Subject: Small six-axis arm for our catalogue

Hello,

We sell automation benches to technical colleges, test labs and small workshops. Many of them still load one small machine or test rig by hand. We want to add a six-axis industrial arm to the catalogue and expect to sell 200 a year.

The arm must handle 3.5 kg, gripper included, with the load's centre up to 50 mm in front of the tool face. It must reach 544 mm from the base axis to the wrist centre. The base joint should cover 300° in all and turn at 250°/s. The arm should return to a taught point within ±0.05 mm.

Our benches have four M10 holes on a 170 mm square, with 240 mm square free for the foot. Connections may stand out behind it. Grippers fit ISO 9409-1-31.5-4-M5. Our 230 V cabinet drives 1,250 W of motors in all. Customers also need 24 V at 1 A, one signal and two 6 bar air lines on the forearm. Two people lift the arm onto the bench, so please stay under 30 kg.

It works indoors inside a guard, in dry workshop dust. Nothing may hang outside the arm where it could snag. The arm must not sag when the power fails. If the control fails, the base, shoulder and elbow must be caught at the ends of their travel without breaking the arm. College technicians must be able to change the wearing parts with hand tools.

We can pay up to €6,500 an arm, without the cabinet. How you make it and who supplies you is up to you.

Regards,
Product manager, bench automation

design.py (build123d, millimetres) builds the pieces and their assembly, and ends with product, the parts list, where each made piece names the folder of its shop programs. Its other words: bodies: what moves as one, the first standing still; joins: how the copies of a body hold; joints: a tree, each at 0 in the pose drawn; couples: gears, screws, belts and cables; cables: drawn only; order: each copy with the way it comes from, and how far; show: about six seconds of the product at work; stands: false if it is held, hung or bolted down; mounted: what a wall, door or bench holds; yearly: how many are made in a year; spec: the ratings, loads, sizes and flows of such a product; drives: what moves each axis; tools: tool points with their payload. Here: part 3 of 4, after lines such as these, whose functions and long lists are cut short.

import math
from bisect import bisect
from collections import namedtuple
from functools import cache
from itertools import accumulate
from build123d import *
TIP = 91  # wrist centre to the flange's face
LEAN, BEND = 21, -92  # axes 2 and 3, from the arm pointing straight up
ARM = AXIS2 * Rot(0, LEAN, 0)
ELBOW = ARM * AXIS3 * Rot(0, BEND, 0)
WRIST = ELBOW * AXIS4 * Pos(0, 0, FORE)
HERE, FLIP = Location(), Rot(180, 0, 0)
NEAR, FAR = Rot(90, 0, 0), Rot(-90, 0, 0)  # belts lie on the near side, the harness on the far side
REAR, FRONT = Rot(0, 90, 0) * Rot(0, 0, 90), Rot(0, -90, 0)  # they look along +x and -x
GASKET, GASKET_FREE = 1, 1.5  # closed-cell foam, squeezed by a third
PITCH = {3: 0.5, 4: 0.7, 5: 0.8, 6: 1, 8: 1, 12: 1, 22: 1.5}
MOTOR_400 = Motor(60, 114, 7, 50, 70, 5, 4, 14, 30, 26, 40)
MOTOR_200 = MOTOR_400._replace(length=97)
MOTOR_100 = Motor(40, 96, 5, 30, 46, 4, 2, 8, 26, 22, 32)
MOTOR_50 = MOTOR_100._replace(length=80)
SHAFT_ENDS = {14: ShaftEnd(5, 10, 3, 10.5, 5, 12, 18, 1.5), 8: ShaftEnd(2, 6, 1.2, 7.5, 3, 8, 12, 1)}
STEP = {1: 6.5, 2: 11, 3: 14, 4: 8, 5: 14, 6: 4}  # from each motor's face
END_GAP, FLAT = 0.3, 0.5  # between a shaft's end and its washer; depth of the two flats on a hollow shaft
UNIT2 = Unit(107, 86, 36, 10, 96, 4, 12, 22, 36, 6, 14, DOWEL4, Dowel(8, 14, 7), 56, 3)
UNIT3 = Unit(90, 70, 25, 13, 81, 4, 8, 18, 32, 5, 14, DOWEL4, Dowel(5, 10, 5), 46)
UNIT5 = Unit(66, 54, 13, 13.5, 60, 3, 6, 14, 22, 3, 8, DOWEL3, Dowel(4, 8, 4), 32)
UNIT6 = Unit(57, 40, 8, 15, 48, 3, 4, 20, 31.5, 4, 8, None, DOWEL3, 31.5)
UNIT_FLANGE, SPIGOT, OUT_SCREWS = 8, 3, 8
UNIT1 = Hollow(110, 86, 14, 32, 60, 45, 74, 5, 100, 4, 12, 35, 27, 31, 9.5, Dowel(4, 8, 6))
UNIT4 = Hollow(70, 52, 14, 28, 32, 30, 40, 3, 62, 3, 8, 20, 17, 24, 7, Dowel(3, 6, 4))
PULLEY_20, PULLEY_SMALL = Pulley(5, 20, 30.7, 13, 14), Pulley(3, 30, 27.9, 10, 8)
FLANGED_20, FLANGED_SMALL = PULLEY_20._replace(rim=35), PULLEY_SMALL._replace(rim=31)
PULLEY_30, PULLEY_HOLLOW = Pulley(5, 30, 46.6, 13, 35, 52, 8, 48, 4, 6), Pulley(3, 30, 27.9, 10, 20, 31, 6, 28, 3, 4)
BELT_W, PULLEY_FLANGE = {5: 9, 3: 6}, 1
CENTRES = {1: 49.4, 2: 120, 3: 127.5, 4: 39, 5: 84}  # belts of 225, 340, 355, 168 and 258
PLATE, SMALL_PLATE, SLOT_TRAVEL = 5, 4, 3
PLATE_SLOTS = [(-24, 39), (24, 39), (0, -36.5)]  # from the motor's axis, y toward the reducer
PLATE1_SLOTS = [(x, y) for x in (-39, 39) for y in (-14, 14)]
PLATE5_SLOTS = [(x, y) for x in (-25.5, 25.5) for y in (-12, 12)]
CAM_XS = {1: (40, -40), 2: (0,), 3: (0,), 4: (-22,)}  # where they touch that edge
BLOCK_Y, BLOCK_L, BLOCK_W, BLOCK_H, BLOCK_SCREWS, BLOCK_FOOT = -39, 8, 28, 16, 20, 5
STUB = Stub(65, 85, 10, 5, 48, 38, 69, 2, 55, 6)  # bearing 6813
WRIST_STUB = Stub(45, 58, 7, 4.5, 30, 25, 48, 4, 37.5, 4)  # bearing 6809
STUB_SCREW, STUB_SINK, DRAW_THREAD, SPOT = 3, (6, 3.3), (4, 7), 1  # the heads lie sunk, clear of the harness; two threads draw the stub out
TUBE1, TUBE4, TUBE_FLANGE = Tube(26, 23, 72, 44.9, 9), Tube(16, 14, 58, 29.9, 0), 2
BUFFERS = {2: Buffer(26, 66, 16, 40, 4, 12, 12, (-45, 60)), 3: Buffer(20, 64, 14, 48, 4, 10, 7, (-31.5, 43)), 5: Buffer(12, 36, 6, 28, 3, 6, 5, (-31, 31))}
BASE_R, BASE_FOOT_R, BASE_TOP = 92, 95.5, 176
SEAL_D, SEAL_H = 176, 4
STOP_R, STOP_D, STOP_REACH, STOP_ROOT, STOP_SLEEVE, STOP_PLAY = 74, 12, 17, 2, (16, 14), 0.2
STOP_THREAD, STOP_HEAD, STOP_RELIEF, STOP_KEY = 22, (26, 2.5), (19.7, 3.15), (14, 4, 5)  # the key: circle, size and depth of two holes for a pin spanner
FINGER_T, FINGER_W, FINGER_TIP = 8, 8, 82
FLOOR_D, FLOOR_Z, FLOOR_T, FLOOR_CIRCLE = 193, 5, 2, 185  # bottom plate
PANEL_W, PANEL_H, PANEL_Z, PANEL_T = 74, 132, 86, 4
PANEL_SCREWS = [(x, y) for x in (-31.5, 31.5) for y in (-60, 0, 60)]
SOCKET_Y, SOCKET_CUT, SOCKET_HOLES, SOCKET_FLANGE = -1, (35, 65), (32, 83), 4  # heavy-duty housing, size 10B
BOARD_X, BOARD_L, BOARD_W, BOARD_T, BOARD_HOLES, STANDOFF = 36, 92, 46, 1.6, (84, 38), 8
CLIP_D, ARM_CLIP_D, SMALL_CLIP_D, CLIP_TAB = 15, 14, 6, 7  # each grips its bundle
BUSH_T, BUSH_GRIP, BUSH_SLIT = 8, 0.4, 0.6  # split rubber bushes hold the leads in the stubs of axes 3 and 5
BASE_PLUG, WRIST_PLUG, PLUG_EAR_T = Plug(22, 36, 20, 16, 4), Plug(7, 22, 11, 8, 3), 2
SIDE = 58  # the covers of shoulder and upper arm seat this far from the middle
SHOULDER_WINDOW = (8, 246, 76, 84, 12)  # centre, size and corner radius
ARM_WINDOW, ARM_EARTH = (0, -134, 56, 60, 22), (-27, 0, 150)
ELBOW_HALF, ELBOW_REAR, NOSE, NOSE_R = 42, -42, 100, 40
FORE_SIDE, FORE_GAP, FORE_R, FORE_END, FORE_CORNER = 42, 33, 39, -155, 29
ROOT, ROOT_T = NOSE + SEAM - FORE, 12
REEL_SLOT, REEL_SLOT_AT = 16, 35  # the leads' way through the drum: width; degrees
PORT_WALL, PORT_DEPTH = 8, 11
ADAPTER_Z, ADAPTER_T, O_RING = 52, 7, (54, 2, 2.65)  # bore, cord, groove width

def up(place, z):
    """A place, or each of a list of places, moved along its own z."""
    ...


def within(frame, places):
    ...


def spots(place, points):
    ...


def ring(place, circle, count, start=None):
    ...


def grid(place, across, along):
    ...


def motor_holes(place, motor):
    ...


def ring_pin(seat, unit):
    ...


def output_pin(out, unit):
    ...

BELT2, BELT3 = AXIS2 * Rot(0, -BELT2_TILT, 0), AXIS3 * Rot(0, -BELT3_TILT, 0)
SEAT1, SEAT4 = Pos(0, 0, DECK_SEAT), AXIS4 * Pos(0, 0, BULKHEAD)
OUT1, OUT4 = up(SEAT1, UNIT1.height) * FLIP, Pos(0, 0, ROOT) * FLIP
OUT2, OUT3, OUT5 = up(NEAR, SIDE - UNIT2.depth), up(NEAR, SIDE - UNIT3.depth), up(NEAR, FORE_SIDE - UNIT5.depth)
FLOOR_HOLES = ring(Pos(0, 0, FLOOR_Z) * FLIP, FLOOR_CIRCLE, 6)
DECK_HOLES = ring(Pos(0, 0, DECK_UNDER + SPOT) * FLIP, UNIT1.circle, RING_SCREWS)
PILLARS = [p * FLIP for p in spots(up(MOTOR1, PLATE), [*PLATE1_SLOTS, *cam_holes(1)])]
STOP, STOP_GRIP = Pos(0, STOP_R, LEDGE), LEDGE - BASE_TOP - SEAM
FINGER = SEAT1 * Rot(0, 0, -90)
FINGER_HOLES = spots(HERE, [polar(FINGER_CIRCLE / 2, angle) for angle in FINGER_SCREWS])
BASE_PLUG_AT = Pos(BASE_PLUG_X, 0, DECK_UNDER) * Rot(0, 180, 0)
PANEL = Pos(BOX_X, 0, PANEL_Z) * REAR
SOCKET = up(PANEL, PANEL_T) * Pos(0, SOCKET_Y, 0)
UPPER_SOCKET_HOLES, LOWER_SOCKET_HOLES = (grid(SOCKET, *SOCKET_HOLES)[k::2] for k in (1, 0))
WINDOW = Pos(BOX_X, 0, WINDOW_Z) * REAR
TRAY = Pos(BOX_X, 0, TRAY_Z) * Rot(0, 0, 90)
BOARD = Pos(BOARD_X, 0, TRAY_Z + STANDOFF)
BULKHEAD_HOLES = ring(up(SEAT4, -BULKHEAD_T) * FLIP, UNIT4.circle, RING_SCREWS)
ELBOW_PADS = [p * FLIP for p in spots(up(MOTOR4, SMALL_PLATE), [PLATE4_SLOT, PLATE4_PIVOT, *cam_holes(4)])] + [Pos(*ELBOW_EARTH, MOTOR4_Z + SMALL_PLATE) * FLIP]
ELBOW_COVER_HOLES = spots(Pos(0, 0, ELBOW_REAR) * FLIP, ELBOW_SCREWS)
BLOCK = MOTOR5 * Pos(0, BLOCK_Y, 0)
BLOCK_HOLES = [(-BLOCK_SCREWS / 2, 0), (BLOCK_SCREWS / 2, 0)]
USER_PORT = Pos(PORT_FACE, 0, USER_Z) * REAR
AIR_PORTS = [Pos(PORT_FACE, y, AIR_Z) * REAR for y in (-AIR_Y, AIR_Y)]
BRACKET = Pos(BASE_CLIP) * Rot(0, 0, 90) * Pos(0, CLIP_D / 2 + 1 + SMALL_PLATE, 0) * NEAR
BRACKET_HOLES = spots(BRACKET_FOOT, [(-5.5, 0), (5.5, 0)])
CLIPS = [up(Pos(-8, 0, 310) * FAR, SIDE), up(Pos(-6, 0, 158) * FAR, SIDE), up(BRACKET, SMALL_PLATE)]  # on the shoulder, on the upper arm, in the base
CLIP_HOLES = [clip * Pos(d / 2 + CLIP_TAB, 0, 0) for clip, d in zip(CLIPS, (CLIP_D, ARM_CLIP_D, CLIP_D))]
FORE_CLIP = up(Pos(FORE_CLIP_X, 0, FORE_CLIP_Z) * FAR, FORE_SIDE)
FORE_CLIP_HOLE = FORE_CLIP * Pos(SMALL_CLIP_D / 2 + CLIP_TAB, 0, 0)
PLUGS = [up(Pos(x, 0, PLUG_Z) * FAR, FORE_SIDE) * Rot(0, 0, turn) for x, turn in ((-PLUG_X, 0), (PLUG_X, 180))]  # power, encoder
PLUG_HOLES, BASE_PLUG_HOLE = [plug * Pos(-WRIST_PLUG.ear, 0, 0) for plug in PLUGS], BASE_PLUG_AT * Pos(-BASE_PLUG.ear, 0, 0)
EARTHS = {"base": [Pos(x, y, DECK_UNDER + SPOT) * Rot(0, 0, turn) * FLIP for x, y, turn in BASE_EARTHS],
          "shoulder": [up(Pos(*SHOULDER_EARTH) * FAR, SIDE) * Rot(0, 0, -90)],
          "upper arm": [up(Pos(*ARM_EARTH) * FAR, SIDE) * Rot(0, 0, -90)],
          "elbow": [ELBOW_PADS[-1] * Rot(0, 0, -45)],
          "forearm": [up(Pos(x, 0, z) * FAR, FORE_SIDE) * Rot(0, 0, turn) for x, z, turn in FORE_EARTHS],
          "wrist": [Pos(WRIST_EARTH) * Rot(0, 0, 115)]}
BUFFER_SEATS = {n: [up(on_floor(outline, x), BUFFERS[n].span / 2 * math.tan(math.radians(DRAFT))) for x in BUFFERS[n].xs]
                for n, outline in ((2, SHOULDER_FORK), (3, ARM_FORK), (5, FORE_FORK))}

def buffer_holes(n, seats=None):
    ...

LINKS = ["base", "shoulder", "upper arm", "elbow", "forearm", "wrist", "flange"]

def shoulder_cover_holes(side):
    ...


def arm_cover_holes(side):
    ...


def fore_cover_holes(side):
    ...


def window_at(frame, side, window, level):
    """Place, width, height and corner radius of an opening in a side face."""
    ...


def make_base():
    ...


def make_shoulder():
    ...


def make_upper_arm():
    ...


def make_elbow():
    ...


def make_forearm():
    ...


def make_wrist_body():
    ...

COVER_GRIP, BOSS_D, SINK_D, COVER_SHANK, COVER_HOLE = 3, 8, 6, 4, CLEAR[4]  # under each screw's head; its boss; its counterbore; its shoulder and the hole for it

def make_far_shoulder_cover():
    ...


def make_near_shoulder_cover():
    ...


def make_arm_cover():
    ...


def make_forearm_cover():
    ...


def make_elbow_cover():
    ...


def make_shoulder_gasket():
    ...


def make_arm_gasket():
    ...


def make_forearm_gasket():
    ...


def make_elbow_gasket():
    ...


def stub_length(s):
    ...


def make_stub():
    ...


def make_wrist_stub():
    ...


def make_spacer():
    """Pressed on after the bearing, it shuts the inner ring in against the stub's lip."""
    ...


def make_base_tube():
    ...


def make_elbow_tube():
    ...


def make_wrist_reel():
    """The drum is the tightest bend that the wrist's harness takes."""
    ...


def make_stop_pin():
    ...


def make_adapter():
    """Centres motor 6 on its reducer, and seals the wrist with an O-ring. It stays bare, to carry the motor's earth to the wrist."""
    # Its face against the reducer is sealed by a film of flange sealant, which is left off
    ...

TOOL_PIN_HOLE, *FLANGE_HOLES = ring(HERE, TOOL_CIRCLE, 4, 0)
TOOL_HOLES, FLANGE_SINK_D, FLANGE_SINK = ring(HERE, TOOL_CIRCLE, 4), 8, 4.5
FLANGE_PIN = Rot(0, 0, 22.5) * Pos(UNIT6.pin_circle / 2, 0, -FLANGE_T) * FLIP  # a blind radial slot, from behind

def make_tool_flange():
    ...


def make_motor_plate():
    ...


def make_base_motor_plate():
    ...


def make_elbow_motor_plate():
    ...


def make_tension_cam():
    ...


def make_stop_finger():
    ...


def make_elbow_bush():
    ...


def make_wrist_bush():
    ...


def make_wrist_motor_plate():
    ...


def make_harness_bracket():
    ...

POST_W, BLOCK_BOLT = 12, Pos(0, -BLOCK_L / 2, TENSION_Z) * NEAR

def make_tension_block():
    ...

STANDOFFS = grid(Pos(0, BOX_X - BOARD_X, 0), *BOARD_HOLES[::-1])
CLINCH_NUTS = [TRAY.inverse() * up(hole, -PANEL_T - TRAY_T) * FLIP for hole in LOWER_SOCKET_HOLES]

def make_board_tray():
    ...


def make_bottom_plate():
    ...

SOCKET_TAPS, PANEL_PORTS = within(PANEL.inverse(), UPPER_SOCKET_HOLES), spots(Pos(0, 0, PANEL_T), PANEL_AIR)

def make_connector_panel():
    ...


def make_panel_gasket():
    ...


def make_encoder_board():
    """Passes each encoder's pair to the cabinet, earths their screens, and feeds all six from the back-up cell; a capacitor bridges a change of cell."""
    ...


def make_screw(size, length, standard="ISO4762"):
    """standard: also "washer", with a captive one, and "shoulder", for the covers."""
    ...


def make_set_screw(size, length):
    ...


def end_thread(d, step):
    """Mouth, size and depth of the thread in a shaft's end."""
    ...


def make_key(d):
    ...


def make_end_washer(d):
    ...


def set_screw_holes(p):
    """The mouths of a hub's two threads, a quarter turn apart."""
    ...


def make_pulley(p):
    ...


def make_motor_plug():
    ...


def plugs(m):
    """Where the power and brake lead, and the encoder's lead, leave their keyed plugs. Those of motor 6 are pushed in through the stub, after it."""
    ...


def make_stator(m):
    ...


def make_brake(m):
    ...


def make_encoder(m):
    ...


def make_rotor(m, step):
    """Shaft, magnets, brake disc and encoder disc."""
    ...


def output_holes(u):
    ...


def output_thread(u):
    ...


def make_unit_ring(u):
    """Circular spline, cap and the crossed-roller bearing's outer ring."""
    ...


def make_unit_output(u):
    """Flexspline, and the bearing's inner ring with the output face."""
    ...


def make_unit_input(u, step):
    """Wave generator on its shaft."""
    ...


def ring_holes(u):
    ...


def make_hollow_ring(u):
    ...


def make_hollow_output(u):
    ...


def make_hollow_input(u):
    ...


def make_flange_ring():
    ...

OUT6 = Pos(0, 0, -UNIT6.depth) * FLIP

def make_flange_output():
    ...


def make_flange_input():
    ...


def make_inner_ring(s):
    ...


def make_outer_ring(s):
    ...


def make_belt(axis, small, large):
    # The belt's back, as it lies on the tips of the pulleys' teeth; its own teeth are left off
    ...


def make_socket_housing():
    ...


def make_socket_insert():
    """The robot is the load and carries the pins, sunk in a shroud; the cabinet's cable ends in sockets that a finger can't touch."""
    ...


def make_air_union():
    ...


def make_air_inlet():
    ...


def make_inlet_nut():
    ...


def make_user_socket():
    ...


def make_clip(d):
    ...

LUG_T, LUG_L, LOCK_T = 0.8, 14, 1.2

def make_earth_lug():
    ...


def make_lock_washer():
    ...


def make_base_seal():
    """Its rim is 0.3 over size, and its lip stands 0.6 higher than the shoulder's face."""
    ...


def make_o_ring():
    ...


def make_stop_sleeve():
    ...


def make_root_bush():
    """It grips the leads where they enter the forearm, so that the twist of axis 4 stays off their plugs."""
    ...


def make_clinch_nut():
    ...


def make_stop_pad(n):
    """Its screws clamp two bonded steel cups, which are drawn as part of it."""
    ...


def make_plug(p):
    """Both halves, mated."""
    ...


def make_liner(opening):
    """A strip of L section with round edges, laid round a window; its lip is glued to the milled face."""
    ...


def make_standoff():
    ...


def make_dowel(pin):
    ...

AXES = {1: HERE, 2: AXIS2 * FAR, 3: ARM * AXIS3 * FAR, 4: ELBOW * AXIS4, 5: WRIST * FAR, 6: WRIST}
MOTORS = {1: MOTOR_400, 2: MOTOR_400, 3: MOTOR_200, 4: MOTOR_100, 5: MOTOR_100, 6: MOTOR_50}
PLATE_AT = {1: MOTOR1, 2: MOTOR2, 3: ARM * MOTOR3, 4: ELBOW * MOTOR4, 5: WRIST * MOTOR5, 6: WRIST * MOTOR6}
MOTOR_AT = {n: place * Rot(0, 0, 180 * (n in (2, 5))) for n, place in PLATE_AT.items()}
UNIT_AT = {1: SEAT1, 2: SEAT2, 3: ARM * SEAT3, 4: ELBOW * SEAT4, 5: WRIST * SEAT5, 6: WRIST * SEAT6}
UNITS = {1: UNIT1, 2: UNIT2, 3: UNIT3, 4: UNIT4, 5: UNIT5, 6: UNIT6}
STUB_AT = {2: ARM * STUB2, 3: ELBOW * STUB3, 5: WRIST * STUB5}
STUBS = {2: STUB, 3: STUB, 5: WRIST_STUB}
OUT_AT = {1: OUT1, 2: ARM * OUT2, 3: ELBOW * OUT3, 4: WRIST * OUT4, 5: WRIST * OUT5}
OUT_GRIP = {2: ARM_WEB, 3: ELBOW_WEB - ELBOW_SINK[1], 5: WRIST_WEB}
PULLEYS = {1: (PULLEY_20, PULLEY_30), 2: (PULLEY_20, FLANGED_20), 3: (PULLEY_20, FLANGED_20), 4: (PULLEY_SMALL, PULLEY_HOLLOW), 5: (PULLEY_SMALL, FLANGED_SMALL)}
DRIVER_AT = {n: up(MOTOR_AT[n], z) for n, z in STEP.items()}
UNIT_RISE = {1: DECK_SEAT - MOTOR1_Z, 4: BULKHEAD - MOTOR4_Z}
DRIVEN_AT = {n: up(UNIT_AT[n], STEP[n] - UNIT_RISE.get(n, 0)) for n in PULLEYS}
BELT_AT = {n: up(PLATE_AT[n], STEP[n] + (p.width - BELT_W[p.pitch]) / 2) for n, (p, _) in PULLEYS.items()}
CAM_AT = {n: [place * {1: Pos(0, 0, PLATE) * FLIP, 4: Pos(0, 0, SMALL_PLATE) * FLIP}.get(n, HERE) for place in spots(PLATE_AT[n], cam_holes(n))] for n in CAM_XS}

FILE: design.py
# Each keyed hub: its place on the step, the shaft's size, and the body that they turn with.
HUBS = {(n, "motor"): (DRIVER_AT[n], m.shaft, f"rotor {n}" if n in PULLEYS else f"input {n}") for n, m in MOTORS.items()}
HUBS |= {(n, "input"): (DRIVEN_AT[n], UNITS[n].shaft, f"input {n}") for n in STUBS}
HUBS_OF = {d: [hub for hub, (_, shaft, _) in HUBS.items() if shaft == d] for d in SHAFT_ENDS}
BUFFER_AT = {n: within(frame, BUFFER_SEATS[n]) for n, frame in ((2, HERE), (3, ARM), (5, WRIST))}
BUSH_AT = {3: up(STUB_AT[3], stub_length(STUB) - BUSH_T - 1), 5: STUB_AT[5]}
REEL_AT = up(STUB_AT[5], stub_length(WRIST_STUB)) * Rot(0, 0, -REEL_SLOT_AT)
FRAMES = dict(zip(LINKS, (HERE, HERE, ARM, ELBOW, WRIST, WRIST)))
EARTH_AT = {link: within(FRAMES[link], places) for link, places in EARTHS.items()}
LUGS = [(link, place) for link, places in EARTH_AT.items() for place in places]
EARTH_SCREW = dict(zip(LINKS, ("Earth screw", *(f"{word} earth screw" for word in ("Shoulder", "Arm", "Elbow", "Forearm", "Wrist")))))
FLANGE_AT = WRIST * Pos(0, 0, TIP)
ARM_COVERS = [ARM * BELT3 * Rot(0, 0, turn) for turn in (180, 0)]
FORE_COVERS = [WRIST * Rot(0, 0, turn) for turn in (180, 0)]


Screws = namedtuple("Screws", "standard size length places body")
SCREWS = {}


def screws(name, size, length, places, grip, body, standard="ISO4762"):
    """Lists a set of screws; places are the mouths of their tapped holes, grip is what lies between there and the head."""
    SCREWS[name] = Screws(standard, size, length, up(places, grip), body)


# Screws go in with medium threadlocker, which also seals the holes that are tapped through. It would crack ABS: the covers' screws go in dry, at 0.3 N m.
screws("Deck screw", 5, 16, DECK_HOLES, 0, "base")
for link, places in EARTH_AT.items():
    screws(EARTH_SCREW[link], 4, 8, places, LOCK_T + LUG_T, link)
screws("Finger screw", 6, 16, within(FINGER, FINGER_HOLES), FINGER_T, "base", "ISO7380")
screws("Axis 1 output screw", 4, 25, ring(OUT1, UNIT1.out_circle, UNIT1.out_screws), UNIT1.height - UNIT1.step, "shoulder")
screws("Axis 4 output screw", 3, 20, ring(WRIST * OUT4, UNIT4.out_circle, UNIT4.out_screws), UNIT4.height - UNIT4.step, "forearm")
screws("Bulkhead screw", 3, 12, within(ELBOW, BULKHEAD_HOLES), 0, "elbow")
for n, flange_length, output_length in ((2, 14, 18), (3, 16, 12), (5, 14, 10)):
    u, s, b = UNITS[n], STUBS[n], BUFFERS[n]
    screws(f"Axis {n} reducer screw", u.screw, flange_length, ring(UNIT_AT[n], u.circle, u.screws), UNIT_FLANGE - u.sink, LINKS[n - 1])
    screws(f"Axis {n} output screw", u.out_screw, output_length, ring(OUT_AT[n] * FLIP, u.out_circle, OUT_SCREWS), OUT_GRIP[n], LINKS[n])
    screws(f"Axis {n} stub screw", STUB_SCREW, 20, ring(STUB_AT[n], s.circle, s.screws), stub_length(s) - STUB_SINK[1], LINKS[n])
    screws(f"Axis {n} pad screw", b.screw, b.screw_length, buffer_holes(n, BUFFER_AT[n]), b.height / 4, LINKS[n - 1], "ISO7380")
for n, m in MOTORS.items():
    screws(f"Axis {n} motor screw", m.screw, {1: 12, 2: 12, 3: 12, 4: 10, 5: 10, 6: 10}[n], [p * FLIP for p in motor_holes(MOTOR_AT[n], m)], m.flange, LINKS[n - 1])
screws("Axis 1 plate screw", 4, 14, PILLARS[:len(PLATE1_SLOTS)], PLATE, "base", "washer")
screws("Axis 2 plate screw", 4, 14, spots(PLATE_AT[2], PLATE_SLOTS), PLATE, "shoulder", "washer")
screws("Axis 3 plate screw", 4, 14, spots(PLATE_AT[3], PLATE_SLOTS), PLATE, "upper arm", "washer")
screws("Axis 4 plate screw", 4, 12, within(ELBOW, ELBOW_PADS[:2]), SMALL_PLATE, "elbow", "washer")
screws("Axis 5 plate screw", 3, 10, spots(PLATE_AT[5], PLATE5_SLOTS), SMALL_PLATE, "forearm", "washer")
for n, places in CAM_AT.items():
    screws(f"Axis {n} cam screw", 4, 12, places, PLATE, LINKS[n - 1])
for (n, shaft), (place, d, body) in HUBS.items():
    k = SHAFT_ENDS[d]
    screws(f"Axis {n} {shaft} end screw", k.screw, k.screw_length, [place], k.seat + k.washer_t, body, "ISO7380")
for n in UNIT_RISE:
    p = PULLEYS[n][1]
    screws(f"Axis {n} input set screw", p.screw, p.screw_length, within(DRIVEN_AT[n], set_screw_holes(p)), (p.bore - p.hub_d) / 2 - FLAT + p.screw_length, f"input {n}", "ISO4026")
screws("Block screw", 3, 10, spots(WRIST * BLOCK, BLOCK_HOLES), BLOCK_FOOT, "forearm")
screws("Tension bolt", 3, 20, [WRIST * BLOCK * BLOCK_BOLT], 0, "forearm")
screws("Axis 6 reducer screw", 3, 30, ring(PLATE_AT[6], UNIT6.circle, UNIT6.screws, 0), ADAPTER_T + UNIT6.cap, "wrist")
screws("Flange screw", 4, 10, within(FLANGE_AT, FLANGE_HOLES), -FLANGE_SINK, "flange")

screws("Shoulder clip screw", 4, 8, CLIP_HOLES[:1], 2, "shoulder")
screws("Arm clip screw", 4, 8, [ARM * CLIP_HOLES[1]], 2, "upper arm")
screws("Base clip screw", 4, 6, CLIP_HOLES[2:], 2, "base")
screws("Forearm clip screw", 4, 8, [WRIST * FORE_CLIP_HOLE], 2, "forearm")
screws("Plug screw", WRIST_PLUG.screw, 8, within(WRIST, PLUG_HOLES), PLUG_EAR_T, "forearm")
screws("Base plug screw", BASE_PLUG.screw, 10, [BASE_PLUG_HOLE], PLUG_EAR_T, "base")
screws("Bracket screw", 4, 10, within(BRACKET, BRACKET_HOLES), SMALL_PLATE, "base")
screws("Bottom screw", 3, 8, FLOOR_HOLES, FLOOR_T, "base", "ISO7380")
screws("Board screw", 3, 8, grid(BOARD, *BOARD_HOLES), BOARD_T, "base")
screws("Panel screw", 4, 12, spots(PANEL, PANEL_SCREWS), PANEL_T, "base", "ISO7380")
screws("Socket screw", 4, 8, UPPER_SOCKET_HOLES, SOCKET_FLANGE, "base")
screws("Tray screw", 4, 12, LOWER_SOCKET_HOLES, SOCKET_FLANGE, "base")
for word, side in (("Near", NEAR), ("Far", FAR)):
    screws(f"{word} shoulder screw", 3, 9, shoulder_cover_holes(side), GASKET + COVER_GRIP, "shoulder", "shoulder")
    screws(f"{word} arm screw", 3, 9, within(ARM, arm_cover_holes(side)), GASKET + COVER_GRIP, "upper arm", "shoulder")
    screws(f"{word} forearm screw", 3, 9, within(WRIST, fore_cover_holes(side)), GASKET + COVER_GRIP, "forearm", "shoulder")
screws("Elbow cover screw", 3, 9, within(ELBOW, ELBOW_COVER_HOLES), GASKET + COVER_GRIP, "elbow", "shoulder")

# Each set of dowels: their size, the mouths of their holes, and the link whose casting holds them.
DOWELS = {}
for n, out in OUT_AT.items():
    u = UNITS[n]
    DOWELS[f"Axis {n} ring dowel"] = u.pin, ring_pin(UNIT_AT[n], u), LINKS[n - 1]
    DOWELS[f"Axis {n} output dowel"] = u.out_pin if n in STUBS else u.pin, output_pin(out, u), LINKS[n]


def fitted(name):
    s = SCREWS[name]
    screw = make_set_screw(s.size, s.length) if s.standard == "ISO4026" else make_screw(s.size, s.length, s.standard)
    return [place * screw for place in s.places]


def pressed(name):
    pin, places, _ = DOWELS[name]
    return [up(place, -pin.sunk) * make_dowel(pin) for place in places]


if __name__ == "__main__":
    plate, cam, hollow_stub = make_motor_plate(), make_tension_cam(), make_stub()
    shoulder_gasket, arm_gasket, forearm_gasket = make_shoulder_gasket(), make_arm_gasket(), make_forearm_gasket()
    union, inlet, inlet_nut, spacer = make_air_union(), make_air_inlet(), make_inlet_nut(), make_spacer()
    clip, standoff, clinch_nut, lock_washer, lug = make_clip(CLIP_D), make_standoff(), make_clinch_nut(), make_lock_washer(), make_earth_lug()
    wrist_plug, motor_plug = make_plug(WRIST_PLUG), make_motor_plug()
    assembly = Compound(children=[
        HERE * make_base(),  # Base-1
        HERE * make_shoulder(),  # Shoulder-1
        ARM * make_upper_arm(),  # Upper arm-1
        ELBOW * make_elbow(),  # Elbow-1
        WRIST * make_forearm(),  # Forearm-1
        WRIST * make_wrist_body(),  # Wrist body-1
        FLANGE_AT * make_tool_flange(),  # Tool flange-1
        HERE * make_near_shoulder_cover(),  # Near shoulder cover-1
        HERE * make_far_shoulder_cover(),  # Far shoulder cover-1
        *[place * make_arm_cover() for place in ARM_COVERS],  # Arm cover
        ELBOW * make_elbow_cover(),  # Elbow cover-1
        *[place * make_forearm_cover() for place in FORE_COVERS],  # Forearm cover
        *[up(FAR, y) * shoulder_gasket for y in (-SIDE - GASKET_FREE, SIDE)],  # Shoulder gasket
        *[place * up(FAR, SIDE) * arm_gasket for place in ARM_COVERS],  # Arm gasket
        ELBOW * Pos(0, 0, ELBOW_REAR) * FLIP * make_elbow_gasket(),  # Elbow gasket-1
        *[place * up(FAR, FORE_SIDE) * forearm_gasket for place in FORE_COVERS],  # Forearm gasket
        Pos(0, 0, FLOOR_Z - FLOOR_T) * make_bottom_plate(),  # Bottom plate-1
        TRAY * make_board_tray(),  # Board tray-1
        *[TRAY * place * standoff for place in STANDOFFS],  # Standoff
        *[TRAY * place * clinch_nut for place in CLINCH_NUTS],  # Clinch nut
        BOARD * make_encoder_board(),  # Encoder board-1
        up(WINDOW, -GASKET) * make_panel_gasket(),  # Panel gasket-1
        PANEL * make_connector_panel(),  # Connector panel-1
        SOCKET * make_socket_housing(),  # Socket housing-1
        SOCKET * make_socket_insert(),  # Socket insert-1
        *[PANEL * place * inlet for place in PANEL_PORTS],  # Air inlet
        *[up(PANEL, -PANEL_T) * place * FLIP * inlet_nut for place in PANEL_PORTS],  # Inlet nut
        *[WRIST * place * union for place in AIR_PORTS],  # Air union
        WRIST * USER_PORT * make_user_socket(),  # User socket-1
        Pos(0, 0, BASE_TOP - SEAL_H) * make_base_seal(),  # Base seal-1
        FINGER * make_stop_finger(),  # Stop finger-1
        STOP * make_stop_pin(),  # Stop pin-1
        up(STOP, -STOP_GRIP - STOP_ROOT) * FLIP * make_stop_sleeve(),  # Stop sleeve-1
        *[place * make_stop_pad(2) for place in BUFFER_AT[2]],  # Stop pad
        *[place * make_stop_pad(3) for place in BUFFER_AT[3]],  # Arm stop pad
        *[place * make_stop_pad(5) for place in BUFFER_AT[5]],  # Wrist stop pad
        *[place * clip for place in CLIPS[::2]],  # Harness clip
        ARM * CLIPS[1] * make_clip(ARM_CLIP_D),  # Arm harness clip-1
        WRIST * FORE_CLIP * make_clip(SMALL_CLIP_D),  # Lead clip-1
        BUSH_AT[3] * make_elbow_bush(),  # Elbow bush-1
        BUSH_AT[5] * make_wrist_bush(),  # Wrist bush-1
        REEL_AT * make_wrist_reel(),  # Wrist reel-1
        *[WRIST * place * wrist_plug for place in PLUGS],  # Wrist plug
        *[MOTOR_AT[6] * place * motor_plug for place in plugs(MOTORS[6])],  # Axis 6 plug
        BASE_PLUG_AT * make_plug(BASE_PLUG),  # Base plug-1
        window_at(HERE, FAR, SHOULDER_WINDOW, SIDE)[0] * make_liner(SHOULDER_WINDOW),  # Shoulder edge strip-1
        window_at(ARM * BELT3, FAR, ARM_WINDOW, SIDE)[0] * make_liner(ARM_WINDOW),  # Arm edge strip-1
        BRACKET * make_harness_bracket(),  # Harness bracket-1
        *[place * lock_washer for _, place in LUGS],  # Earth lock washer
        *[up(place, LOCK_T) * lug for _, place in LUGS],  # Earth lug
        up(SEAT1, UNIT1.height + SPIGOT) * make_base_tube(),  # Base tube-1
        WRIST * Pos(0, 0, ROOT + SPIGOT) * make_elbow_tube(),  # Elbow tube-1
        WRIST * Pos(0, 0, ROOT + SPIGOT + TUBE_FLANGE + 0.5) * make_root_bush(),  # Root bush-1
        MOTOR_AT[1] * make_stator(MOTORS[1]),  # Axis 1 stator-1
        MOTOR_AT[1] * make_rotor(MOTORS[1], STEP[1]),  # Axis 1 rotor-1
        MOTOR_AT[1] * make_brake(MOTORS[1]),  # Axis 1 brake-1
        MOTOR_AT[1] * make_encoder(MOTORS[1]),  # Axis 1 encoder-1
        UNIT_AT[1] * make_hollow_ring(UNIT1),  # Axis 1 circular spline-1
        UNIT_AT[1] * make_hollow_output(UNIT1),  # Axis 1 flexspline-1
        UNIT_AT[1] * make_hollow_input(UNIT1),  # Axis 1 wave generator-1
        BELT_AT[1] * make_belt(1, *PULLEYS[1]),  # Axis 1 belt-1
        MOTOR_AT[2] * make_stator(MOTORS[2]),  # Axis 2 stator-1
        MOTOR_AT[2] * make_rotor(MOTORS[2], STEP[2]),  # Axis 2 rotor-1
        MOTOR_AT[2] * make_brake(MOTORS[2]),  # Axis 2 brake-1
        MOTOR_AT[2] * make_encoder(MOTORS[2]),  # Axis 2 encoder-1
        UNIT_AT[2] * make_unit_ring(UNIT2),  # Axis 2 circular spline-1
        up(ARM * OUT2, UNIT2.depth) * make_unit_output(UNIT2),  # Axis 2 flexspline-1
        UNIT_AT[2] * make_unit_input(UNIT2, STEP[2]),  # Axis 2 wave generator-1
        BELT_AT[2] * make_belt(2, *PULLEYS[2]),  # Axis 2 belt-1
        MOTOR_AT[3] * make_stator(MOTORS[3]),  # Axis 3 stator-1
        MOTOR_AT[3] * make_rotor(MOTORS[3], STEP[3]),  # Axis 3 rotor-1
        MOTOR_AT[3] * make_brake(MOTORS[3]),  # Axis 3 brake-1
        MOTOR_AT[3] * make_encoder(MOTORS[3]),  # Axis 3 encoder-1
        UNIT_AT[3] * make_unit_ring(UNIT3),  # Axis 3 circular spline-1
        up(ELBOW * OUT3, UNIT3.depth) * make_unit_output(UNIT3),  # Axis 3 flexspline-1
        UNIT_AT[3] * make_unit_input(UNIT3, STEP[3]),  # Axis 3 wave generator-1
        BELT_AT[3] * make_belt(3, *PULLEYS[3]),  # Axis 3 belt-1
        MOTOR_AT[4] * make_stator(MOTORS[4]),  # Axis 4 stator-1
        MOTOR_AT[4] * make_rotor(MOTORS[4], STEP[4]),  # Axis 4 rotor-1
        MOTOR_AT[4] * make_brake(MOTORS[4]),  # Axis 4 brake-1
        MOTOR_AT[4] * make_encoder(MOTORS[4]),  # Axis 4 encoder-1
        UNIT_AT[4] * make_hollow_ring(UNIT4),  # Axis 4 circular spline-1
        UNIT_AT[4] * make_hollow_output(UNIT4),  # Axis 4 flexspline-1
        UNIT_AT[4] * make_hollow_input(UNIT4),  # Axis 4 wave generator-1
        BELT_AT[4] * make_belt(4, *PULLEYS[4]),  # Axis 4 belt-1
        MOTOR_AT[5] * make_stator(MOTORS[5]),  # Axis 5 stator-1
        MOTOR_AT[5] * make_rotor(MOTORS[5], STEP[5]),  # Axis 5 rotor-1
        MOTOR_AT[5] * make_brake(MOTORS[5]),  # Axis 5 brake-1
        MOTOR_AT[5] * make_encoder(MOTORS[5]),  # Axis 5 encoder-1
        UNIT_AT[5] * make_unit_ring(UNIT5),  # Axis 5 circular spline-1
        UNIT_AT[5] * make_unit_output(UNIT5),  # Axis 5 flexspline-1
        UNIT_AT[5] * make_unit_input(UNIT5, STEP[5]),  # Axis 5 wave generator-1
        BELT_AT[5] * make_belt(5, *PULLEYS[5]),  # Axis 5 belt-1
        MOTOR_AT[6] * make_stator(MOTORS[6]),  # Axis 6 stator-1
        MOTOR_AT[6] * make_rotor(MOTORS[6], STEP[6]),  # Axis 6 rotor-1
        MOTOR_AT[6] * make_brake(MOTORS[6]),  # Axis 6 brake-1
        MOTOR_AT[6] * make_encoder(MOTORS[6]),  # Axis 6 encoder-1
        UNIT_AT[6] * make_flange_ring(),  # Axis 6 circular spline-1
        UNIT_AT[6] * make_flange_output(),  # Axis 6 flexspline-1
        UNIT_AT[6] * make_flange_input(),  # Axis 6 wave generator-1
        PLATE_AT[1] * make_base_motor_plate(),  # Base motor plate-1
        *[PLATE_AT[n] * plate for n in (2, 3)],  # Motor plate
        PLATE_AT[4] * make_elbow_motor_plate(),  # Elbow motor plate-1
        PLATE_AT[5] * make_wrist_motor_plate(),  # Wrist motor plate-1
        WRIST * BLOCK * make_tension_block(),  # Tension block-1
        *[place * cam for places in CAM_AT.values() for place in places],  # Tension cam
        *[DRIVER_AT[n] * make_pulley(PULLEY_20) for n in (1, 2, 3)],  # Pulley
        *[DRIVEN_AT[n] * make_pulley(FLANGED_20) for n in (2, 3)],  # Flanged pulley
        DRIVEN_AT[1] * make_pulley(PULLEY_30),  # Base pulley-1
        *[DRIVER_AT[n] * make_pulley(PULLEY_SMALL) for n in (4, 5)],  # Small pulley
        DRIVEN_AT[5] * make_pulley(FLANGED_SMALL),  # Small flanged pulley-1
        DRIVEN_AT[4] * make_pulley(PULLEY_HOLLOW),  # Hollow pulley-1
        *[HUBS[hub][0] * make_key(14) for hub in HUBS_OF[14]],  # Shaft key
        *[HUBS[hub][0] * make_key(8) for hub in HUBS_OF[8]],  # Small shaft key
        *[up(HUBS[hub][0], SHAFT_ENDS[14].seat) * make_end_washer(14) for hub in HUBS_OF[14]],  # End washer
        *[up(HUBS[hub][0], SHAFT_ENDS[8].seat) * make_end_washer(8) for hub in HUBS_OF[8]],  # Small end washer
        *[STUB_AT[n] * hollow_stub for n in (2, 3)],  # Stub
        *[STUB_AT[n] * spacer for n in (2, 3)],  # Spacer
        *[up(STUB_AT[n], STUB.start) * make_inner_ring(STUB) for n in (2, 3)],  # Fork bearing inner ring
        *[up(STUB_AT[n], STUB.start) * make_outer_ring(STUB) for n in (2, 3)],  # Fork bearing outer ring
        STUB_AT[5] * make_wrist_stub(),  # Wrist stub-1
        up(STUB_AT[5], WRIST_STUB.start) * make_inner_ring(WRIST_STUB),  # Wrist bearing inner ring-1
        up(STUB_AT[5], WRIST_STUB.start) * make_outer_ring(WRIST_STUB),  # Wrist bearing outer ring-1
        PLATE_AT[6] * make_adapter(),  # Adapter-1
        up(PLATE_AT[6], ADAPTER_T / 2) * make_o_ring(),  # O-ring-1
        up(FLANGE_AT * FLANGE_PIN * FLIP, -UNIT6.out_pin.sunk) * make_dowel(UNIT6.out_pin),  # Flange dowel-1
        *pressed("Axis 1 ring dowel"),  # Axis 1 ring dowel
        *pressed("Axis 1 output dowel"),  # Axis 1 output dowel
        *pressed("Axis 2 ring dowel"),  # Axis 2 ring dowel
        *pressed("Axis 2 output dowel"),  # Axis 2 output dowel
        *pressed("Axis 3 ring dowel"),  # Axis 3 ring dowel
        *pressed("Axis 3 output dowel"),  # Axis 3 output dowel
        *pressed("Axis 4 ring dowel"),  # Axis 4 ring dowel
        *pressed("Axis 4 output dowel"),  # Axis 4 output dowel
        *pressed("Axis 5 ring dowel"),  # Axis 5 ring dowel
        *pressed("Axis 5 output dowel"),  # Axis 5 output dowel
        *fitted("Deck screw"),  # Deck screw
        *fitted("Earth screw"),  # Earth screw
        *fitted("Shoulder earth screw"),  # Shoulder earth screw
        *fitted("Arm earth screw"),  # Arm earth screw
        *fitted("Elbow earth screw"),  # Elbow earth screw
        *fitted("Forearm earth screw"),  # Forearm earth screw
        *fitted("Wrist earth screw"),  # Wrist earth screw
        *fitted("Finger screw"),  # Finger screw
        *fitted("Axis 2 pad screw"),  # Axis 2 pad screw
        *fitted("Axis 3 pad screw"),  # Axis 3 pad screw
        *fitted("Axis 5 pad screw"),  # Axis 5 pad screw
        *fitted("Axis 1 output screw"),  # Axis 1 output screw
        *fitted("Axis 4 output screw"),  # Axis 4 output screw
        *fitted("Bulkhead screw"),  # Bulkhead screw
        *fitted("Axis 2 reducer screw"),  # Axis 2 reducer screw
        *fitted("Axis 2 output screw"),  # Axis 2 output screw
        *fitted("Axis 2 stub screw"),  # Axis 2 stub screw
        *fitted("Axis 3 reducer screw"),  # Axis 3 reducer screw
        *fitted("Axis 3 output screw"),  # Axis 3 output screw
        *fitted("Axis 3 stub screw"),  # Axis 3 stub screw
        *fitted("Axis 5 reducer screw"),  # Axis 5 reducer screw
        *fitted("Axis 5 output screw"),  # Axis 5 output screw
        *fitted("Axis 5 stub screw"),  # Axis 5 stub screw
        *fitted("Axis 1 motor screw"),  # Axis 1 motor screw
        *fitted("Axis 2 motor screw"),  # Axis 2 motor screw
        *fitted("Axis 3 motor screw"),  # Axis 3 motor screw
        *fitted("Axis 4 motor screw"),  # Axis 4 motor screw
        *fitted("Axis 5 motor screw"),  # Axis 5 motor screw
        *fitted("Axis 6 motor screw"),  # Axis 6 motor screw
        *fitted("Axis 1 plate screw"),  # Axis 1 plate screw
        *fitted("Axis 2 plate screw"),  # Axis 2 plate screw
        *fitted("Axis 3 plate screw"),  # Axis 3 plate screw
        *fitted("Axis 4 plate screw"),  # Axis 4 plate screw
        *fitted("Axis 5 plate screw"),  # Axis 5 plate screw
        *fitted("Axis 1 cam screw"),  # Axis 1 cam screw
        *fitted("Axis 2 cam screw"),  # Axis 2 cam screw
        *fitted("Axis 3 cam screw"),  # Axis 3 cam screw
        *fitted("Axis 4 cam screw"),  # Axis 4 cam screw
        *fitted("Axis 1 motor end screw"),  # Axis 1 motor end screw
        *fitted("Axis 2 motor end screw"),  # Axis 2 motor end screw
        *fitted("Axis 3 motor end screw"),  # Axis 3 motor end screw
        *fitted("Axis 4 motor end screw"),  # Axis 4 motor end screw
        *fitted("Axis 5 motor end screw"),  # Axis 5 motor end screw
        *fitted("Axis 6 motor end screw"),  # Axis 6 motor end screw
        *fitted("Axis 2 input end screw"),  # Axis 2 input end screw
        *fitted("Axis 3 input end screw"),  # Axis 3 input end screw
        *fitted("Axis 5 input end screw"),  # Axis 5 input end screw
        *fitted("Axis 1 input set screw"),  # Axis 1 input set screw
        *fitted("Axis 4 input set screw"),  # Axis 4 input set screw
        *fitted("Block screw"),  # Block screw
        *fitted("Tension bolt"),  # Tension bolt
        *fitted("Axis 6 reducer screw"),  # Axis 6 reducer screw
        *fitted("Flange screw"),  # Flange screw
        *fitted("Shoulder clip screw"),  # Shoulder clip screw
        *fitted("Arm clip screw"),  # Arm clip screw
        *fitted("Base clip screw"),  # Base clip screw
        *fitted("Forearm clip screw"),  # Forearm clip screw
        *fitted("Plug screw"),  # Plug screw
        *fitted("Base plug screw"),  # Base plug screw
        *fitted("Bracket screw"),  # Bracket screw
        *fitted("Bottom screw"),  # Bottom screw
        *fitted("Board screw"),  # Board screw
        *fitted("Panel screw"),  # Panel screw
        *fitted("Socket screw"),  # Socket screw
        *fitted("Tray screw"),  # Tray screw
        *fitted("Near shoulder screw"),  # Near shoulder screw
        *fitted("Near arm screw"),  # Near arm screw
        *fitted("Near forearm screw"),  # Near forearm screw
        *fitted("Far shoulder screw"),  # Far shoulder screw
        *fitted("Far arm screw"),  # Far arm screw
        *fitted("Far forearm screw"),  # Far forearm screw
        *fitted("Elbow cover screw"),  # Elbow cover screw
    ])


# ================================================================ the product
def at(place):
    return [round(v, 3) for v in place.position]


def way(place, sign=1):
    return [round(sign * v, 6) for v in place.z_axis.direction]


def copies(name):
    return [f"{name}-{k + 1}" for k in range(len(SCREWS[name].places if name in SCREWS else DOWELS[name][1]))]


def motor(n):
    return [f"Axis {n} {part}-1" for part in ("stator", "rotor", "brake", "encoder")]


def reducer(n):
    return [f"Axis {n} {part}-1" for part in ("circular spline", "flexspline", "wave generator")]


def made(name, material, finish):
    return {name: {"folder": name.lower().replace(" ", "_"), "material": material, "finish": finish}}


def threads(places, size, depth):
    return [{"male": False, "d": size, "pitch": PITCH[size], "from": at(p), "to": at(up(p, -depth))} for p in places]


def male_thread(size, length, start=0):
    return [{"male": True, "d": size, "pitch": PITCH[size], "from": [0, 0, -start], "to": [0, 0, -length]}]


def sold_screw(s):
    if s.standard == "washer":
        return {"bought": f"socket cap screw M{s.size} x {s.length} with captive washer", "material": "steel", "threads": male_thread(s.size, s.length)}
    if s.standard == "shoulder":
        grip = GASKET + COVER_GRIP
        return {"bought": f"shoulder screw {COVER_SHANK} x {grip}, thread M{s.size}, hexagon socket, with dry locking patch", "material": "steel", "threads": male_thread(s.size, s.length, grip)}
    return {"bought": f"{s.standard} M{s.size}x{s.length}"}


def shaft_thread(d, step):
    mouth, size, depth = end_thread(d, step)
    return threads([mouth], size, depth)


ORANGE = "#ff9e1f paint"
pieces = {}
for names, material, finish in (
        (("Base", "Shoulder", "Upper arm", "Elbow", "Forearm", "Wrist body"), "aluminium A356", ORANGE),
        (("Near shoulder cover", "Far shoulder cover", "Arm cover", "Elbow cover", "Forearm cover"), "ABS V0", ORANGE),
        (("Shoulder gasket", "Arm gasket", "Elbow gasket", "Forearm gasket", "Panel gasket"), "foam", "#e8801a rubber"),
        (("Base motor plate", "Motor plate", "Elbow motor plate", "Wrist motor plate", "Tension block", "Tension cam", "Harness bracket"), "mild steel S235", "zinc steel"),
        (("Stop finger",), "wear steel 450 HB", "blackened steel"),
        (("Stop pin",), "alloy steel 42CrMo4", "blackened steel"),
        (("Elbow bush", "Wrist bush"), "rubber NBR", "black rubber"),
        (("Bottom plate", "Board tray"), "steel DC01", "zinc steel"),
        (("Connector panel",), "aluminium 5052-H32", ORANGE),
        (("Adapter", "Spacer", "Elbow tube"), "aluminium 6061-T6", "aluminium"),
        (("Stub", "Wrist stub"), "steel C45", "blackened steel"),
        (("Base tube", "Wrist reel"), "acetal (POM)", "white plastic"),
        (("Tool flange",), "stainless steel 303", "stainless steel"),
        (("Encoder board",), "FR4", "green plastic")):
    for name in names:
        pieces |= made(name, material, finish)
pieces["Stop pin"]["threads"] = male_thread(STOP_THREAD, STOP_GRIP, STOP_HEAD[1] + STOP_RELIEF[1])
pieces["Shoulder"]["threads"] = threads([up(STOP, -STOP_HEAD[1])], STOP_THREAD, STOP_GRIP - STOP_HEAD[1])

# Watts, rated N m and grams of each motor; size, ratio and grams of each reducer; rated and peak N m, degrees a second and range of each axis.
MOTOR_DATA = {MOTOR_400: (400, 1.27, 1500), MOTOR_200: (200, 0.64, 1100), MOTOR_100: (100, 0.32, 620), MOTOR_50: (50, 0.16, 500)}
UNIT_DATA = {1: (25, 80, (580, 700, 360)), 2: (25, 100, (800, 490, 250)), 3: (20, 80, (540, 280, 160)),
             4: (14, 80, (235, 260, 85)), 5: (17, 80, (290, 115, 75)), 6: (14, 50, (150, 150, 45))}
# The torques are the reducers' own, under what the motors give through them. Ranges count from the arm straight up; toward the rear,
# axes 2 and 3 end where their forks do. Stops begin 0.7 to 2 degrees further on axes 1, 2, 3 and 5; the controller alone limits axes 4 and 6.
RATINGS = {1: (63, 137, 287, (-170, 170)), 2: (67, 157, 287, (-127.5, 87)), 3: (34, 74, 431, (-142.5, 110)),
           4: (7.8, 23, 410, (-190, 190)), 5: (15, 29, 320, (-120, 120)), 6: (3.7, 12, 700, (-360, 360))}
POSE = {2: LEAN, 3: BEND}
for n, m in MOTORS.items():
    watts, torque, grams = MOTOR_DATA[m]
    sold_as = f"AC servo motor {watts} W 230 V {torque} N m, {m.frame} frame, with 24 V brake and 17-bit absolute encoder with hold-up capacitor, short keyed shaft to order{', shaft seal, sunk sockets and their plugs' * (n == 6)} (axis {n})"
    for name, share, finish in zip(motor(n), (0.52, 0.2, 0.23, 0.05), ("black paint", "steel", "dark grey paint", "red plastic")):
        pieces[name[:-2]] = {"bought": sold_as, "material": "steel", "finish": finish, "grams": round(share * grams)}
    pieces[f"Axis {n} rotor"]["threads"] = shaft_thread(m.shaft, STEP[n])
    (size, ratio, grams), u = UNIT_DATA[n], UNITS[n]
    shaft = f"sealed, hollow shaft bored {u.bore}" if n in UNIT_RISE else "sealed, keyed input shaft" if n in STUBS else "keyed hub"
    sold_as = f"{'flat ' * (n > 4)}strain wave reducer size {size}, {ratio}:1, {shaft}, with crossed-roller output bearing{' and dowel slots' * (n < 6)} (axis {n})"
    for name, weight, finish in zip(reducer(n), grams, ("steel", "blackened steel", "steel")):
        pieces[name[:-2]] = {"bought": sold_as, "material": "steel", "finish": finish, "grams": weight}
    if n in STUBS:
        pieces[f"Axis {n} wave generator"]["threads"] = shaft_thread(u.shaft, STEP[n])
    if n in (1, 4):
        pieces[f"Axis {n} circular spline"]["threads"] = threads(ring_holes(u), u.screw, 2 * u.screw + 2)
    else:
        pieces[f"Axis {n} flexspline"]["threads"] = threads(output_holes(u), u.out_screw, output_thread(u)) if n < 6 else threads(within(OUT6, FLANGE_HOLES), u.out_screw, 7)
for n, (driver, driven) in PULLEYS.items():
    length = driver.pitch * round(2 * CENTRES[n] / driver.pitch + (driver.teeth + driven.teeth) / 2)
    pieces[f"Axis {n} belt"] = {"bought": f"toothed belt HTD {length}-{driver.pitch}M-{BELT_W[driver.pitch]}", "material": "rubber CR", "finish": "black rubber", "grams": round(length * driver.pitch / 130)}
for name, p, grams in (("Pulley", PULLEY_20, 16), ("Flanged pulley", FLANGED_20, 18), ("Base pulley", PULLEY_30, 42),
                       ("Small pulley", PULLEY_SMALL, 13), ("Small flanged pulley", FLANGED_SMALL, 14), ("Hollow pulley", PULLEY_HOLLOW, 12)):
    sold_as = f"timing pulley HTD {p.teeth}-{p.pitch}M, {'two flanges' if p.rim else 'plain'}, bored {p.bore} {'with two set screw threads' if p.hub else 'with keyway'}"
    pieces[name] = {"bought": sold_as, "material": "aluminium", "finish": "aluminium", "grams": grams}
    if p.hub:
        pieces[name]["threads"] = threads(set_screw_holes(p), p.screw, (p.hub_d - p.bore) / 2)
KEY_NAMES = {14: ("Shaft key", "End washer"), 8: ("Small shaft key", "Small end washer")}
for d, (key, washer) in KEY_NAMES.items():
    k = SHAFT_ENDS[d]
    pieces[key] = {"bought": f"parallel key DIN 6885 B {k.key}x{k.key}x{k.key_length}", "material": "steel", "finish": "steel"}
    pieces[washer] = {"bought": f"shaft end washer {k.screw + 0.3}x{k.washer}x{k.washer_t}", "material": "steel", "finish": "zinc steel"}
PAD_NAMES = {2: "Stop pad", 3: "Arm stop pad", 5: "Wrist stop pad"}
pieces["Axis 6 plug"] = {"bought": pieces["Axis 6 brake"]["bought"], "material": "PA6", "finish": "black plastic", "grams": 1}
for n, shore, grams in ((2, 92, 34), (3, 95, 22), (5, 90, 4)):
    b = BUFFERS[n]
    pieces[PAD_NAMES[n]] = {"bought": f"polyurethane buffer {b.width}x{b.length}x{b.height}, {shore} Shore A, with two bushed holes", "material": "TPU", "finish": "#e8801a rubber", "grams": grams}
for name, number, s, grams in (("Fork", 6813, STUB, 126), ("Wrist", 6809, WRIST_STUB, 40)):
    for part, share in (("inner", 0.35), ("outer", 0.65)):
        pieces[f"{name} bearing {part} ring"] = {"bought": f"ball bearing {number}-2RS {s.bearing}x{s.outer}x{s.width}", "material": "steel", "finish": "steel", "grams": round(share * grams)}
pieces |= {name: {**sold_screw(s), "finish": "blackened steel"} for name, s in SCREWS.items()}
pieces |= {name: {"bought": f"ISO2338 {pin.d}x{pin.length}"} for name, (pin, *_) in DOWELS.items()}

# The housing is sold with a flat seal under its flange, which is left off
BASE_SOCKET = "heavy-duty connector size 10B with two levers, male insert with 42 pins 10 A 250 V and earth"
pieces |= {
    "Socket housing": {"bought": BASE_SOCKET, "material": "aluminium", "finish": "aluminium", "grams": 110},
    "Socket insert": {"bought": BASE_SOCKET, "material": "PC", "finish": "light grey plastic", "grams": 70},
    "Air inlet": {"bought": "push-in bulkhead union for 4 mm hose, M8x1, long", "material": "brass", "finish": "chrome", "grams": 11, "threads": male_thread(8, 10)},
    "Inlet nut": {"bought": "ISO4035 M8x1", "finish": "chrome"},
    "Air union": {"bought": "push-in bulkhead union for 4 mm hose, M8x1", "material": "brass", "finish": "chrome", "grams": 6, "threads": male_thread(8, PORT_WALL)},
    "User socket": {"bought": "panel feed-through socket M12x1 with plug behind, 3 contacts 2 A 30 V", "material": "brass", "finish": "chrome", "grams": 12, "threads": male_thread(12, PORT_WALL)},
    "Base seal": {"bought": "face lip seal 168x176x5", "material": "rubber NBR", "finish": "black rubber", "grams": 9},
    "O-ring": {"bought": f"ORING {O_RING[0]}x{O_RING[1]}"},
    "Stop sleeve": {"bought": f"polyurethane bumper sleeve {STOP_D}x{STOP_SLEEVE[0]}x{STOP_SLEEVE[1]}, 95 Shore A", "material": "TPU", "finish": "yellow plastic", "grams": 1.7},
    "Root bush": {"bought": "split rubber grommet, cable sleeve 10x22", "material": "rubber NBR", "finish": "black rubber", "grams": 2},
    "Wrist plug": {"bought": "keyed in-line connector with latch and mounting ear, 8 crimp contacts 5 A 250 V", "material": "PA6", "finish": "black plastic", "grams": 3},
    "Base plug": {"bought": "keyed in-line connector with latch and mounting ear, 40 crimp contacts 8 A 250 V, earth contacts leading", "material": "PA6", "finish": "black plastic", "grams": 25},
    "Shoulder edge strip": {"bought": "edge protector strip, L section 10x5, cut to 300", "material": "rubber NBR", "finish": "black rubber", "grams": 8},
    "Arm edge strip": {"bought": "edge protector strip, L section 10x5, cut to 195", "material": "rubber NBR", "finish": "black rubber", "grams": 5},
    "Clinch nut": {"bought": "CLINCH M4"},
    "Harness clip": {"bought": f"cushioned P-clip, cable clamp {CLIP_D} mm", "material": "steel", "finish": "zinc steel", "grams": 10},
    "Arm harness clip": {"bought": f"cushioned P-clip, cable clamp {ARM_CLIP_D} mm", "material": "steel", "finish": "zinc steel", "grams": 9},
    "Lead clip": {"bought": f"cushioned P-clip, cable clamp {SMALL_CLIP_D} mm", "material": "steel", "finish": "zinc steel", "grams": 6},
    "Earth lug": {"bought": "crimp ring terminal M4 for 1.5 mm2", "material": "copper", "finish": "zinc steel", "grams": 1},
    "Earth lock washer": {"bought": "toothed lock washer DIN 6797 A 4.3", "material": "steel", "finish": "zinc steel", "grams": 0.2},
    "Standoff": {"bought": f"STANDOFF M3x{STANDOFF}"},
    "Flange dowel": {"bought": f"ISO2338 {UNIT6.out_pin.d}x{UNIT6.out_pin.length}"},
}

PLATE_OF = {1: "Base motor plate-1", 2: "Motor plate-1", 3: "Motor plate-2", 4: "Elbow motor plate-1", 5: "Wrist motor plate-1", 6: "Adapter-1"}
DRIVER_OF = {1: "Pulley-1", 2: "Pulley-2", 3: "Pulley-3", 4: "Small pulley-1", 5: "Small pulley-2", 6: "Axis 6 wave generator-1"}
DRIVEN_OF = {1: "Base pulley-1", 2: "Flanged pulley-1", 3: "Flanged pulley-2", 4: "Hollow pulley-1", 5: "Small flanged pulley-1"}
KEYS_OF = {hub: [f"{name}-{k}" for name in KEY_NAMES[d]] for d, hubs in HUBS_OF.items() for k, hub in enumerate(hubs, 1)}  # key and washer
CASTING_OF = dict(zip(LINKS, ("Base-1", "Shoulder-1", "Upper arm-1", "Elbow-1", "Forearm-1", "Wrist body-1")))
PADS_OF = {n: [f"{name}-1", f"{name}-2"] for n, name in PAD_NAMES.items()}
CAMS_OF = {n: [f"Tension cam-{k}" for k, axis in enumerate((axis for axis, xs in CAM_XS.items() for _ in xs), 1) if axis == n] for n in CAM_XS}
LUGS_OF = {link: [(f"Earth lock washer-{k}", f"Earth lug-{k}") for k, (on, _) in enumerate(LUGS, 1) if on == link] for link in EARTHS}
STUB_OF = {2: ("Stub-1", "Fork bearing inner ring-1", "Fork bearing outer ring-1"), 3: ("Stub-2", "Fork bearing inner ring-2", "Fork bearing outer ring-2"),
           5: ("Wrist stub-1", "Wrist bearing inner ring-1", "Wrist bearing outer ring-1")}

bodies = {
    "base": ["Base-1", "Stop finger-1"],
    "shoulder": ["Shoulder-1", "Near shoulder cover-1", "Far shoulder cover-1", "Shoulder gasket-1", "Shoulder gasket-2", "Base tube-1", "Stop pin-1", "Stop sleeve-1", "Harness clip-1",
                 "Shoulder edge strip-1"],
    "upper arm": ["Upper arm-1", "Arm cover-1", "Arm cover-2", "Arm gasket-1", "Arm gasket-2", "Arm harness clip-1", "Spacer-1", "Arm edge strip-1"],
    "elbow": ["Elbow-1", "Elbow cover-1", "Elbow gasket-1", "Spacer-2", "Elbow bush-1"],
    "forearm": ["Forearm-1", "Forearm cover-1", "Forearm cover-2", "Forearm gasket-1", "Forearm gasket-2", "Elbow tube-1", "Root bush-1", "Tension block-1", "Lead clip-1", "Wrist plug-1",
                "Wrist plug-2", "User socket-1", "Air union-1", "Air union-2"],
    "wrist": ["Wrist body-1", "O-ring-1", "Wrist bush-1", "Wrist reel-1", "Axis 6 plug-1", "Axis 6 plug-2"],
    "flange": ["Tool flange-1", "Flange dowel-1"],
}
joints, couples, drives = [], [], []
STANDOFF_COPIES, CLINCH_COPIES = [f"Standoff-{k}" for k in (1, 2, 3, 4)], ["Clinch nut-1", "Clinch nut-2"]
joins = [[name, "Board tray-1", "press"] for name in STANDOFF_COPIES + CLINCH_COPIES]
joins += [[*pair, "press"] for pair in (("Base seal-1", "Base-1"), ("Wrist reel-1", "Wrist stub-1"), ("Stop sleeve-1", "Stop pin-1"), ("Root bush-1", "Forearm-1"),
                                        ("Flange dowel-1", "Axis 6 flexspline-1"), ("Spacer-1", "Stub-1"), ("Spacer-2", "Stub-2"), ("Elbow bush-1", "Stub-2"), ("Wrist bush-1", "Wrist stub-1"))]
joins += [["Shoulder edge strip-1", "Shoulder-1", "glue"], ["Arm edge strip-1", "Upper arm-1", "glue"]]
for n, (rated, peak, speed, (low, high)) in RATINGS.items():
    (stator, rotor, brake, encoder), (spline, flexspline, generator), on, name = motor(n), reducer(n), LINKS[n - 1], f"axis {n}"
    bodies[on] += [stator, brake, encoder, spline, PLATE_OF[n]]
    bodies[LINKS[n]] += [flexspline]
    joints += [{"name": name, "type": "hinge", "on": on, "moves": LINKS[n], "at": at(AXES[n]), "axis": way(AXES[n]), "range": [low - POSE.get(n, 0), high - POSE.get(n, 0)]},
               {"name": f"input {n}", "type": "hinge", "on": on, "moves": f"input {n}", "at": at(UNIT_AT[n]), "axis": way(AXES[n])}]
    couples.append({"follows": f"input {n}", "drive": name, "ratio": -UNIT_DATA[n][1], "between": [generator, flexspline], "unit": True})
    drives.append({"joint": name, "by": [stator, rotor], "rated": rated, "peak": peak, "speed": speed, "brake": True})
    if n in PULLEYS:
        bodies[on].append(f"Axis {n} belt-1")
        bodies |= {f"input {n}": [generator, DRIVEN_OF[n]], f"rotor {n}": [rotor, DRIVER_OF[n]]}
        joints.append({"name": f"rotor {n}", "type": "hinge", "on": on, "moves": f"rotor {n}", "at": at(MOTOR_AT[n]), "axis": way(AXES[n])})
        couples.append({"follows": f"rotor {n}", "drive": f"input {n}", "between": [DRIVER_OF[n], DRIVEN_OF[n]], "belt": f"Axis {n} belt-1"})
    else:
        bodies[f"input {n}"] = [generator, rotor]
    if n in STUB_OF:
        stub_copy, inner_ring, outer_ring = STUB_OF[n]
        bodies[LINKS[n]] += [stub_copy, inner_ring]
        bodies[on].append(outer_ring)
        bodies[on] += PADS_OF[n]
        joins.append([inner_ring, stub_copy, "press"])
    bodies[on] += CAMS_OF.get(n, [])
for link, names in LUGS_OF.items():
    bodies[link] += [name for pair in names for name in pair]
for name, s in SCREWS.items():
    bodies[s.body] += copies(name)
for hub, (*_, body) in HUBS.items():
    bodies[body] += KEYS_OF[hub]
for name, (*_, link) in DOWELS.items():
    bodies[link] += copies(name)
    joins += [[dowel, CASTING_OF[link], "press"] for dowel in copies(name)]


# ---------------------------------------------------------------- order of assembly
def put(names, place, travel=200, sign=1):
    return {"put": [names] if isinstance(names, str) else list(names), "from": way(place, sign), "travel": travel}


def drive_in(name, travel=200):
    return put(copies(name), SCREWS[name].places[0], travel)


def group(name, steps, place, travel=200, sign=1):
    return [{"group": name, "steps": steps}, put(f"@{name}", place, travel, sign)]


def press_in(name, travel=60):
    return put(copies(name), DOWELS[name][1][0], travel)


def one_by_one(name, travel):
    return [put(copy, place, travel) for copy, place in zip(copies(name), SCREWS[name].places)]


def keyed_hub(n, shaft, hub):
    (key, washer), place = KEYS_OF[n, shaft], HUBS[n, shaft][0]
    return [put(key, place, 30), put(hub, place, 40), put(washer, place, 30), drive_in(f"Axis {n} {shaft} end screw", 30)]


def motor_and_belt(n):
    """The motor gets its plate and pulley on the bench. The belt hangs between the other pulley's flanges, and the plate slides until it is tight."""
    bench = [{"put": motor(n)}, put(PLATE_OF[n], MOTOR_AT[n], 40), drive_in(f"Axis {n} motor screw", 130), *keyed_hub(n, "motor", DRIVER_OF[n])]
    # The endless belt is slipped slack over a flange
    belt = {"put": [f"Axis {n} belt-1"], "in_place": "wound"}
    cam = [put(CAMS_OF[n], CAM_AT[n][0]), drive_in(f"Axis {n} cam screw")] if n in CAM_AT else []
    return [belt, *group(f"motor {n}", bench, MOTOR_AT[n], 200, -1 if n in UNIT_RISE else 1), drive_in(f"Axis {n} plate screw"), *cam]


def fork_joint(n, link):
    """The link goes between the cheeks; the output's screws are driven through the far cheek before its stub closes it."""
    stub_copy, *rings = STUB_OF[n]
    bench = [{"put": [stub_copy]}, put(rings, STUB_AT[n], 30, -1), *[put(f"Spacer-{n - 1}", STUB_AT[n], 30, -1)] * (n < 5)]
    return [*(put(pad, seat, 160) for pad, seat in zip(PADS_OF[n], BUFFER_AT[n])), *one_by_one(f"Axis {n} pad screw", 160), put(CASTING_OF[LINKS[n]], link),
            press_in(f"Axis {n} ring dowel"), press_in(f"Axis {n} output dowel"), put(reducer(n), UNIT_AT[n], 90), drive_in(f"Axis {n} reducer screw", 60), drive_in(f"Axis {n} output screw"),
            *group(f"stub {n}", bench, STUB_AT[n], 80), drive_in(f"Axis {n} stub screw", 80), *keyed_hub(n, "input", DRIVEN_OF[n]), *motor_and_belt(n)]


def hollow_joint(n, liner):
    return [{"put": [CASTING_OF[LINKS[n]]]}, press_in(f"Axis {n} output dowel"), put(liner, OUT_AT[n], 100), put(reducer(n), OUT_AT[n], 100), drive_in(f"Axis {n} output screw", 90),
            put(DRIVEN_OF[n], UNIT_AT[n], 60, -1), *one_by_one(f"Axis {n} input set screw", 80)]


def earth(link, travel=50, inward=None):
    """A lug that lies deep in its link comes in nearer the middle, and then moves out under its screw."""
    place, (washers, lugs) = EARTH_AT[link][0], zip(*LUGS_OF[link])
    lug_step = {"put": list(lugs), "path": [way(place, 10), way(FRAMES[link] * inward, 12), way(place, travel)]} if inward else put(lugs, place, travel)
    return [put(washers, place, travel), lug_step, drive_in(EARTH_SCREW[link], travel)]


def close(gasket_copy, cover, name):
    place = SCREWS[name].places[0]
    return [put(gasket_copy, place, 60), put(cover, place, 60), drive_in(name, 60)]


# The harness is made up and tested on the bench. It runs from the base plug and the encoder board to the plugs of motors 2 to 5, the wrist plugs, the user
# socket and the earth lugs; none of these is over 7 x 11, so they pass the cable tubes one by one, and the hoses last. It goes in with all axes at
# mid-range, before the clips and split bushes. Belts 1 and 4 come off over its unplugged ends, while the encoders' own capacitors keep their counts.
# The wrist's harness is a part of its own, from the wrist plugs to motor 6. Neither has a step here
order = [
    {"put": ["Base-1"]}, *earth("base", 200), put("Base seal-1", HERE, 20),
    put("Stop finger-1", HERE, 40), drive_in("Finger screw", 40), press_in("Axis 1 ring dowel"), *group("shoulder", hollow_joint(1, "Base tube-1"), HERE, 80),
    *group("stop", [{"put": ["Stop pin-1"]}, put("Stop sleeve-1", FLIP, 30)], HERE, 45),
    drive_in("Deck screw"), *motor_and_belt(1),
    *fork_joint(2, ARM), *fork_joint(3, ARM),
    press_in("Axis 4 ring dowel"), *group("forearm", hollow_joint(4, "Elbow tube-1"), ELBOW, 80), drive_in("Bulkhead screw"), *motor_and_belt(4),
    *fork_joint(5, WRIST), put("Tension block-1", UNIT_AT[5], 40), drive_in("Block screw", 40), drive_in("Tension bolt", 60), *earth("wrist", 120, REAR),
    *group("motor 6", [{"put": motor(6)}, put("Adapter-1", WRIST, 40), drive_in("Axis 6 motor screw", 100), {"put": ["O-ring-1"], "in_place": "opened"},
                       *keyed_hub(6, "motor", DRIVER_OF[6]),
                       # The flange's dowel is pressed in on the bench, with an anvil in the open cup of reducer 6.
                       *group("reducer 6", [{"put": reducer(6)[:2]}, put("Flange dowel-1", WRIST, 20)], WRIST, 40)], WRIST, 120),
    drive_in("Axis 6 reducer screw", 50), put("Tool flange-1", WRIST, 30), drive_in("Flange screw", 30),
    put(["User socket-1", "Air union-1", "Air union-2"], WRIST * USER_PORT, 30),
    put("Shoulder edge strip-1", FAR, 50), put("Arm edge strip-1", FAR, 50), put(["Axis 6 plug-1", "Axis 6 plug-2"], FAR, 50),
    {"put": ["Root bush-1"], "path": [way(WRIST, 40), way(FAR, 80)]}, put("Elbow bush-1", FAR, 30), put("Wrist bush-1", FAR, 30), put("Wrist reel-1", FAR, 30),
    *earth("shoulder"), *earth("upper arm"), *earth("elbow", 120, FRONT), *earth("forearm"),
    put("Harness clip-1", FAR, 50), drive_in("Shoulder clip screw", 50), put("Arm harness clip-1", FAR, 50), drive_in("Arm clip screw", 50),
